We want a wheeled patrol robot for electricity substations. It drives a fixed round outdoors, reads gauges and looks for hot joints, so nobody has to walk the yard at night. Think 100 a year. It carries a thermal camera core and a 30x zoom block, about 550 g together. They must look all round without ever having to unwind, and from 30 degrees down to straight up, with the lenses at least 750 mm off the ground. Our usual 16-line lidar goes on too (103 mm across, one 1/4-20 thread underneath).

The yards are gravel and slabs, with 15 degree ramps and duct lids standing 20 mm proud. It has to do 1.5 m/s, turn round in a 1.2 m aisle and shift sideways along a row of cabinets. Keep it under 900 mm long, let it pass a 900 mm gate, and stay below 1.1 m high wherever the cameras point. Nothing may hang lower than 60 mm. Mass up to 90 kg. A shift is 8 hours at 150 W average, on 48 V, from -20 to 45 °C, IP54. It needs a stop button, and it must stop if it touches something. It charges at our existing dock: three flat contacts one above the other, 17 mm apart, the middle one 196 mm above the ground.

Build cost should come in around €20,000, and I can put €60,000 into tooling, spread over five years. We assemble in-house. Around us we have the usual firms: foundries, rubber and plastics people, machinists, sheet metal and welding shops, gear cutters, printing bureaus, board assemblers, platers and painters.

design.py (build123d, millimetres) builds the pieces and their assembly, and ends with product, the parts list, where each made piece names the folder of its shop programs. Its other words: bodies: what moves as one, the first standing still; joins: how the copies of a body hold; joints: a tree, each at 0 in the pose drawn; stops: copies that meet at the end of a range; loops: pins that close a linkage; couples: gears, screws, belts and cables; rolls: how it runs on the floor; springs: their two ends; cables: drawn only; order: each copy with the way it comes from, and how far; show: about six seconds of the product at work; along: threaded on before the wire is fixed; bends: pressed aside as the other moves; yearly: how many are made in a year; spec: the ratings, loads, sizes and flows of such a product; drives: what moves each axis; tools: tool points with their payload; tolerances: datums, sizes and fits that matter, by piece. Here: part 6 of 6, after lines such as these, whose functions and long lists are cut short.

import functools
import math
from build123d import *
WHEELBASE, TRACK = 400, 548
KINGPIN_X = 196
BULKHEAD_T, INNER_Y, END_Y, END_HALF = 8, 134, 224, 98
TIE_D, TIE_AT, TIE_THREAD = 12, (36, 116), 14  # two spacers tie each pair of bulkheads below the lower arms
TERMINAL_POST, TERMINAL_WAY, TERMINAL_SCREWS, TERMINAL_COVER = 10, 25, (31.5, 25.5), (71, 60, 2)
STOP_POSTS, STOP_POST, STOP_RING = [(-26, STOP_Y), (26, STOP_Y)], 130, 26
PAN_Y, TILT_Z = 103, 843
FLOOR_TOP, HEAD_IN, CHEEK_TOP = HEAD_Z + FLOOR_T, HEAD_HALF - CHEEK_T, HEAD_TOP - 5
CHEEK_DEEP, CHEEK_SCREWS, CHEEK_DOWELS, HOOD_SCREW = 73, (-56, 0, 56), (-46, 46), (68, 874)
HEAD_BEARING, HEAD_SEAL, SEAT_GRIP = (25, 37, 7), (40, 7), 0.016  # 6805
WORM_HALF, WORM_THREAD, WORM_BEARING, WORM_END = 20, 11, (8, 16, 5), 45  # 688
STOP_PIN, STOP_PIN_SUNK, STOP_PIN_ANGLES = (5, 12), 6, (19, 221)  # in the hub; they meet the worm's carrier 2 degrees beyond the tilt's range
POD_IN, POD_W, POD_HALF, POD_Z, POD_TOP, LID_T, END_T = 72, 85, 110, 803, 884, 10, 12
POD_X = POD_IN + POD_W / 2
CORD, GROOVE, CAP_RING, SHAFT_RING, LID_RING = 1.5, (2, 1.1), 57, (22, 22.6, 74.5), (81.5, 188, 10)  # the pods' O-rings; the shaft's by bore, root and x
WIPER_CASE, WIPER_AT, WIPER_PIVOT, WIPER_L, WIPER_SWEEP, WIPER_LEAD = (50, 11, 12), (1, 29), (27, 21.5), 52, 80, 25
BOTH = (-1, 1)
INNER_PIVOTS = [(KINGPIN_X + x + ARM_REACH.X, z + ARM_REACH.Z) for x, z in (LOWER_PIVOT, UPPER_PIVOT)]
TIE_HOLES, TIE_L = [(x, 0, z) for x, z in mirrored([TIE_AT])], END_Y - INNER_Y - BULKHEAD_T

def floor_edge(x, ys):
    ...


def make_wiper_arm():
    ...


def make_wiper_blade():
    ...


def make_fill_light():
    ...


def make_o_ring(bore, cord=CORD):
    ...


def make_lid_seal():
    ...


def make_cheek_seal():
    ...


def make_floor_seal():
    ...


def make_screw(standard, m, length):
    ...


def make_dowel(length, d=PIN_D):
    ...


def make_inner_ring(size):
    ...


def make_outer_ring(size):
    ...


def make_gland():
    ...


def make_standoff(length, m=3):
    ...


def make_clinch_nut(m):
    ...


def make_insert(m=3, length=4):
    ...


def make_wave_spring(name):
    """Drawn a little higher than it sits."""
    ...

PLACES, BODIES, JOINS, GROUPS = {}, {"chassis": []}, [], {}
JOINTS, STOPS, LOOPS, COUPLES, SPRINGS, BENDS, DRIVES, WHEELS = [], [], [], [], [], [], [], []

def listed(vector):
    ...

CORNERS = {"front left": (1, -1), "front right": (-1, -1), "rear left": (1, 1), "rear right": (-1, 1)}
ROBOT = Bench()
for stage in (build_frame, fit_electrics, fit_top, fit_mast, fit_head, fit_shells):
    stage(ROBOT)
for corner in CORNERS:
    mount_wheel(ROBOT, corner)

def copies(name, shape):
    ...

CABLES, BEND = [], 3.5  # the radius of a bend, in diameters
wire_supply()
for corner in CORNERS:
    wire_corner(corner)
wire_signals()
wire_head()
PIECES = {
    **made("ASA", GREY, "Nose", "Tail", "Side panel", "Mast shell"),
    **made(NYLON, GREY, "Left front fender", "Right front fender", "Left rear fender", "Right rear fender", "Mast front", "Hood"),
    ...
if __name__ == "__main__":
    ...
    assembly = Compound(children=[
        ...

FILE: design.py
        *copies("Wiper arm", make_wiper_arm()),  # Wiper arm
        *copies("Wiper blade", make_wiper_blade()),  # Wiper blade
        *copies("Fill light", make_fill_light()),  # Fill light
        *copies("Stop pin", make_dowel(*STOP_PIN[::-1])),  # Stop pin
        *copies("Pan wave spring", make_wave_spring("Pan")),  # Pan wave spring
        *copies("Tilt wave spring", make_wave_spring("Tilt")),  # Tilt wave spring
        *copies("Cap seal", make_o_ring(CAP_RING)),  # Cap seal
        *copies("Shaft seal", make_o_ring(SHAFT_RING[0])),  # Shaft seal
        *copies("Lid seal", make_lid_seal()),  # Lid seal
        *copies("Cheek seal", make_cheek_seal()),  # Cheek seal
        *copies("Floor seal", make_floor_seal()),  # Floor seal
        *copies("Bearing 688 inner ring", make_inner_ring(WORM_BEARING)),  # Bearing 688 inner ring
        *copies("Bearing 688 outer ring", make_outer_ring(WORM_BEARING)),  # Bearing 688 outer ring
        *copies("Bearing 6805 inner ring", make_inner_ring(HEAD_BEARING)),  # Bearing 6805 inner ring
        *copies("Bearing 6805 outer ring", make_outer_ring(HEAD_BEARING)),  # Bearing 6805 outer ring
        *copies("Standoff 6", make_standoff(6)),  # Standoff 6
        *copies("Standoff 8", make_standoff(8)),  # Standoff 8
        *copies("Standoff 10", make_standoff(TERMINAL_POST, 4)),  # Standoff 10
        *copies("Standoff 12", make_standoff(12)),  # Standoff 12
        *copies("Standoff 40", make_standoff(40)),  # Standoff 40
        *copies("Standoff 50", make_standoff(50)),  # Standoff 50
        *copies("Standoff 60", make_standoff(60)),  # Standoff 60
        *copies("Standoff 130", make_standoff(STOP_POST, 4)),  # Standoff 130
        *copies("Cable gland", make_gland()),  # Cable gland
        *copies("Clinch nut", make_clinch_nut(6)),  # Clinch nut
        *copies("Small clinch nut", make_clinch_nut(4)),  # Small clinch nut
        *copies("Insert", make_insert()),  # Insert
        *copies("Post insert", make_insert(4, 8)),  # Post insert
        *copies("Button screw M3x10, lock patch", make_screw("ISO7380", 3, 10)),  # Button screw M3x10, lock patch
        *copies("Button screw M3x30, lock patch", make_screw("ISO7380", 3, 30)),  # Button screw M3x30, lock patch
        *copies("Button screw M3x8, lock patch", make_screw("ISO7380", 3, 8)),  # Button screw M3x8, lock patch
        *copies("Button screw M4x16, lock patch", make_screw("ISO7380", 4, 16)),  # Button screw M4x16, lock patch
        *copies("Button screw M4x8, lock patch", make_screw("ISO7380", 4, 8)),  # Button screw M4x8, lock patch
        *copies("Button screw M5x12, lock patch", make_screw("ISO7380", 5, 12)),  # Button screw M5x12, lock patch
        *copies("Button screw M6x12, lock patch", make_screw("ISO7380", 6, 12)),  # Button screw M6x12, lock patch
        *copies("Cap screw M3x10, lock patch", make_screw("ISO4762", 3, 10)),  # Cap screw M3x10, lock patch
        *copies("Cap screw M3x12, lock patch", make_screw("ISO4762", 3, 12)),  # Cap screw M3x12, lock patch
        *copies("Cap screw M3x18, lock patch", make_screw("ISO4762", 3, 18)),  # Cap screw M3x18, lock patch
        *copies("Cap screw M3x22, lock patch", make_screw("ISO4762", 3, 22)),  # Cap screw M3x22, lock patch
        *copies("Cap screw M3x5, lock patch", make_screw("ISO4762", 3, 5)),  # Cap screw M3x5, lock patch
        *copies("Cap screw M3x6, lock patch", make_screw("ISO4762", 3, 6)),  # Cap screw M3x6, lock patch
        *copies("Cap screw M3x8, lock patch", make_screw("ISO4762", 3, 8)),  # Cap screw M3x8, lock patch
        *copies("Cap screw M4x12, lock patch", make_screw("ISO4762", 4, 12)),  # Cap screw M4x12, lock patch

        *copies("Cap screw M4x16, lock patch", make_screw("ISO4762", 4, 16)),  # Cap screw M4x16, lock patch
        *copies("Cap screw M4x20, lock patch", make_screw("ISO4762", 4, 20)),  # Cap screw M4x20, lock patch
        *copies("Cap screw M4x30, lock patch", make_screw("ISO4762", 4, 30)),  # Cap screw M4x30, lock patch
        *copies("Cap screw M4x70, lock patch", make_screw("ISO4762", 4, 70)),  # Cap screw M4x70, lock patch
        *copies("Cap screw M4x8, lock patch", make_screw("ISO4762", 4, 8)),  # Cap screw M4x8, lock patch
        *copies("Cap screw M5x12, lock patch", make_screw("ISO4762", 5, 12)),  # Cap screw M5x12, lock patch
        *copies("Cap screw M5x16, lock patch", make_screw("ISO4762", 5, 16)),  # Cap screw M5x16, lock patch
        *copies("Cap screw M5x20, lock patch", make_screw("ISO4762", 5, 20)),  # Cap screw M5x20, lock patch
        *copies("Cap screw M5x8, lock patch", make_screw("ISO4762", 5, 8)),  # Cap screw M5x8, lock patch
        *copies("Cap screw M6x16, lock patch", make_screw("ISO4762", 6, 16)),  # Cap screw M6x16, lock patch
        *copies("Cap screw M6x20, lock patch", make_screw("ISO4762", 6, 20)),  # Cap screw M6x20, lock patch
        *copies("Countersunk screw M3x8, lock patch", make_screw("ISO10642", 3, 8)),  # Countersunk screw M3x8, lock patch
        *copies("Countersunk screw M4x10, lock patch", make_screw("ISO10642", 4, 10)),  # Countersunk screw M4x10, lock patch
        *copies("Countersunk screw M4x12, lock patch", make_screw("ISO10642", 4, 12)),  # Countersunk screw M4x12, lock patch
        *copies("Countersunk screw M4x16, lock patch", make_screw("ISO10642", 4, 16)),  # Countersunk screw M4x16, lock patch
        *copies("Countersunk screw M6x20, lock patch", make_screw("ISO10642", 6, 20)),  # Countersunk screw M6x20, lock patch
        *copies("Set screw M3x6, lock patch", make_screw("ISO4026", 3, 6)),  # Set screw M3x6, lock patch
        *copies("Set screw M4x10, lock patch", make_screw("ISO4026", 4, 10)),  # Set screw M4x10, lock patch
        *copies("Set screw M4x5, lock patch", make_screw("ISO4026", 4, 5)),  # Set screw M4x5, lock patch
        *copies("Set screw M6x16, lock patch", make_screw("ISO4026", 6, 16)),  # Set screw M6x16, lock patch
    ])


def steered(front_left, front_right, rear_left, rear_right):
    return {f"{corner} steering": angle for corner, angle in zip(CORNERS, (front_left, front_right, rear_left, rear_right))}


SPIN = round(math.degrees(math.atan2(WHEELBASE / 2, KINGPIN_X)), 1)  # the wheels' angle for turning on the spot

product = {
    "name": "Wheeled inspection patrol robot",
    "yearly": 100,
    "pieces": PIECES,
    "bodies": BODIES,
    "joins": JOINS,
    "joints": JOINTS,
    "stops": STOPS,
    "loops": LOOPS,
    "couples": COUPLES,
    "springs": SPRINGS,
    "bends": BENDS,
    "drives": DRIVES,
    "rolls": {"along": [0, -1, 0], "wheels": WHEELS},
    "tools": [{"on": "Camera window-1", "at": [POD_X, PAN_Y - POD_HALF, TILT_Z], "payload_kg": 0}],  # the cameras are all that the head carries
    # 48 V, 30 A fuse: battery (BMS, on the computer's second CAN port) > power board > main switch on the service panel.
    #   The dock's three strips and the charger's socket (plus, minus, pilot) each charge it at 5 A, through a 7.5 A fuse and a MOSFET that the pilot turns on. In frost the BMS first warms the cells from them.
    # 48 V drives: main switch > contactor (10 ohms of precharge beside it) > a 10 A fuse and a 2 x 1.5 mm2 feed to each corner's servo drive (10 A, 25 A peak), and to the brake chopper.
    #   Wheel cable, 6 mm, to a deck socket. The hub motor's own two leads run unbroken through the kingpin to its plug: one for the phases (5 A, 11 A peak), one for the encoder and the brake, from the drive's brake output.
    #   Steering cable, 5.5 mm, by a deck plug into the upright: the frameless motor's phases (3 A, 8 A peak), its Hall sensors, and the read head's 5 V and RS-485.
    # 24 V, 5 A, from its converter: the safety controller (3 A fuse), and the head board through the head's plug and the slip ring (2 A fuse).
    #   Stop button (2 NC) > safety controller: the drives brake with the steering held, and the head's motors lose their 24 V (2 A fuse). After 1 s torque goes off on two channels, the brakes close and the contactor opens.
    #   The reset button starts it again, if the contactor's mirror contact shows it open. The safety edge stops the wheels the same way, then lets them back off only (safe direction).
    #   The release button, with torque off, opens the four brakes on 24 V from the stop chain for ten minutes, so that the robot can be pushed. The control board reads the safety controller.
    #   Head board: an A4988 driver, set to 1 A, and a 4-core cable for each stepper, 5 V and SPI for each encoder, 12 V 2 A for both cameras, the window's heater, the wiper and the fill light, the microphone to the zoom camera.
    # 12 V, 10 A, from its converter: the computer (2.5 A, 5 A fuse), and the router, the lidar and the control board (0.7, 0.7 and 0.9 A, a 2 A fuse each).
    #   Control board: five sonars (12 V, 0 to 10 V back), inertial and climate sensors (5 V, I2C), a low-side switch each for front lamps, rear lamps and fans, and the speaker.
    #   On the control board and the head board, sockets of one series and pin count have one pin-out, so a lead in the wrong socket does no harm.
    # CAN: computer > control board > the four drives > slip ring > head board, with 120 ohms at both boards. Ethernet: a port of the router each for computer, lidar and, through the slip ring, each camera.
    "cables": CABLES,
    "order": ROBOT.steps,
    "show": [{"move": {"roll": 400}, "seconds": 1.5},
             {"move": {"pan": 60, "tilt": 45, "wiper": WIPER_SWEEP}, "seconds": 1.2},
             {"move": {"pan": -120, "tilt": -20, "wiper": 0}, "seconds": 1.8},
             {"move": steered(-SPIN, SPIN, SPIN, -SPIN), "seconds": 0.8},
             {"move": {**steered(0, 0, 0, 0), "pan": 0, "tilt": 0}, "seconds": 1.2}],
    # The pivot holes are reamed in line through each tied pair of bulkheads, and a worm carrier's pin holes once its mesh is set; the cheeks' dowel holes are reamed on the mill.
    "tolerances": {name: {"features": [{"at": listed((side * x, BULKHEAD_T / 2, z)), "position": 0.08} for side in BOTH for x, z in INNER_PIVOTS]} for name in ("Inner bulkhead", "End bulkhead")}
    | {name: {"features": [{"at": listed(p), "position": 0.02} for x in xs for p in floor_edge(x, CHEEK_DOWELS)]}
       for name, xs in (("Head floor", (2 - HEAD_IN, HEAD_IN - 2)), ("Left cheek", [HEAD_IN + 2]), ("Right cheek", [-HEAD_IN - 2]))}
    | {"Bulkhead spacer": {"datums": [[TIE_D / 3, 0, 0]], "features": [{"at": [TIE_D / 3, 0, TIE_L], "place": 0.05}]},
       "together": [["Inner bulkhead", "End bulkhead"], ["Worm carrier", "Head floor"], ["Worm carrier", "Right cheek"]]},
    "spec": {"grams": 80000, "volts": 48, "watts": 150, "run_hours": 8, "ip": 54, "use": "vehicle, outdoor", "celsius": [-20, 45]},
}
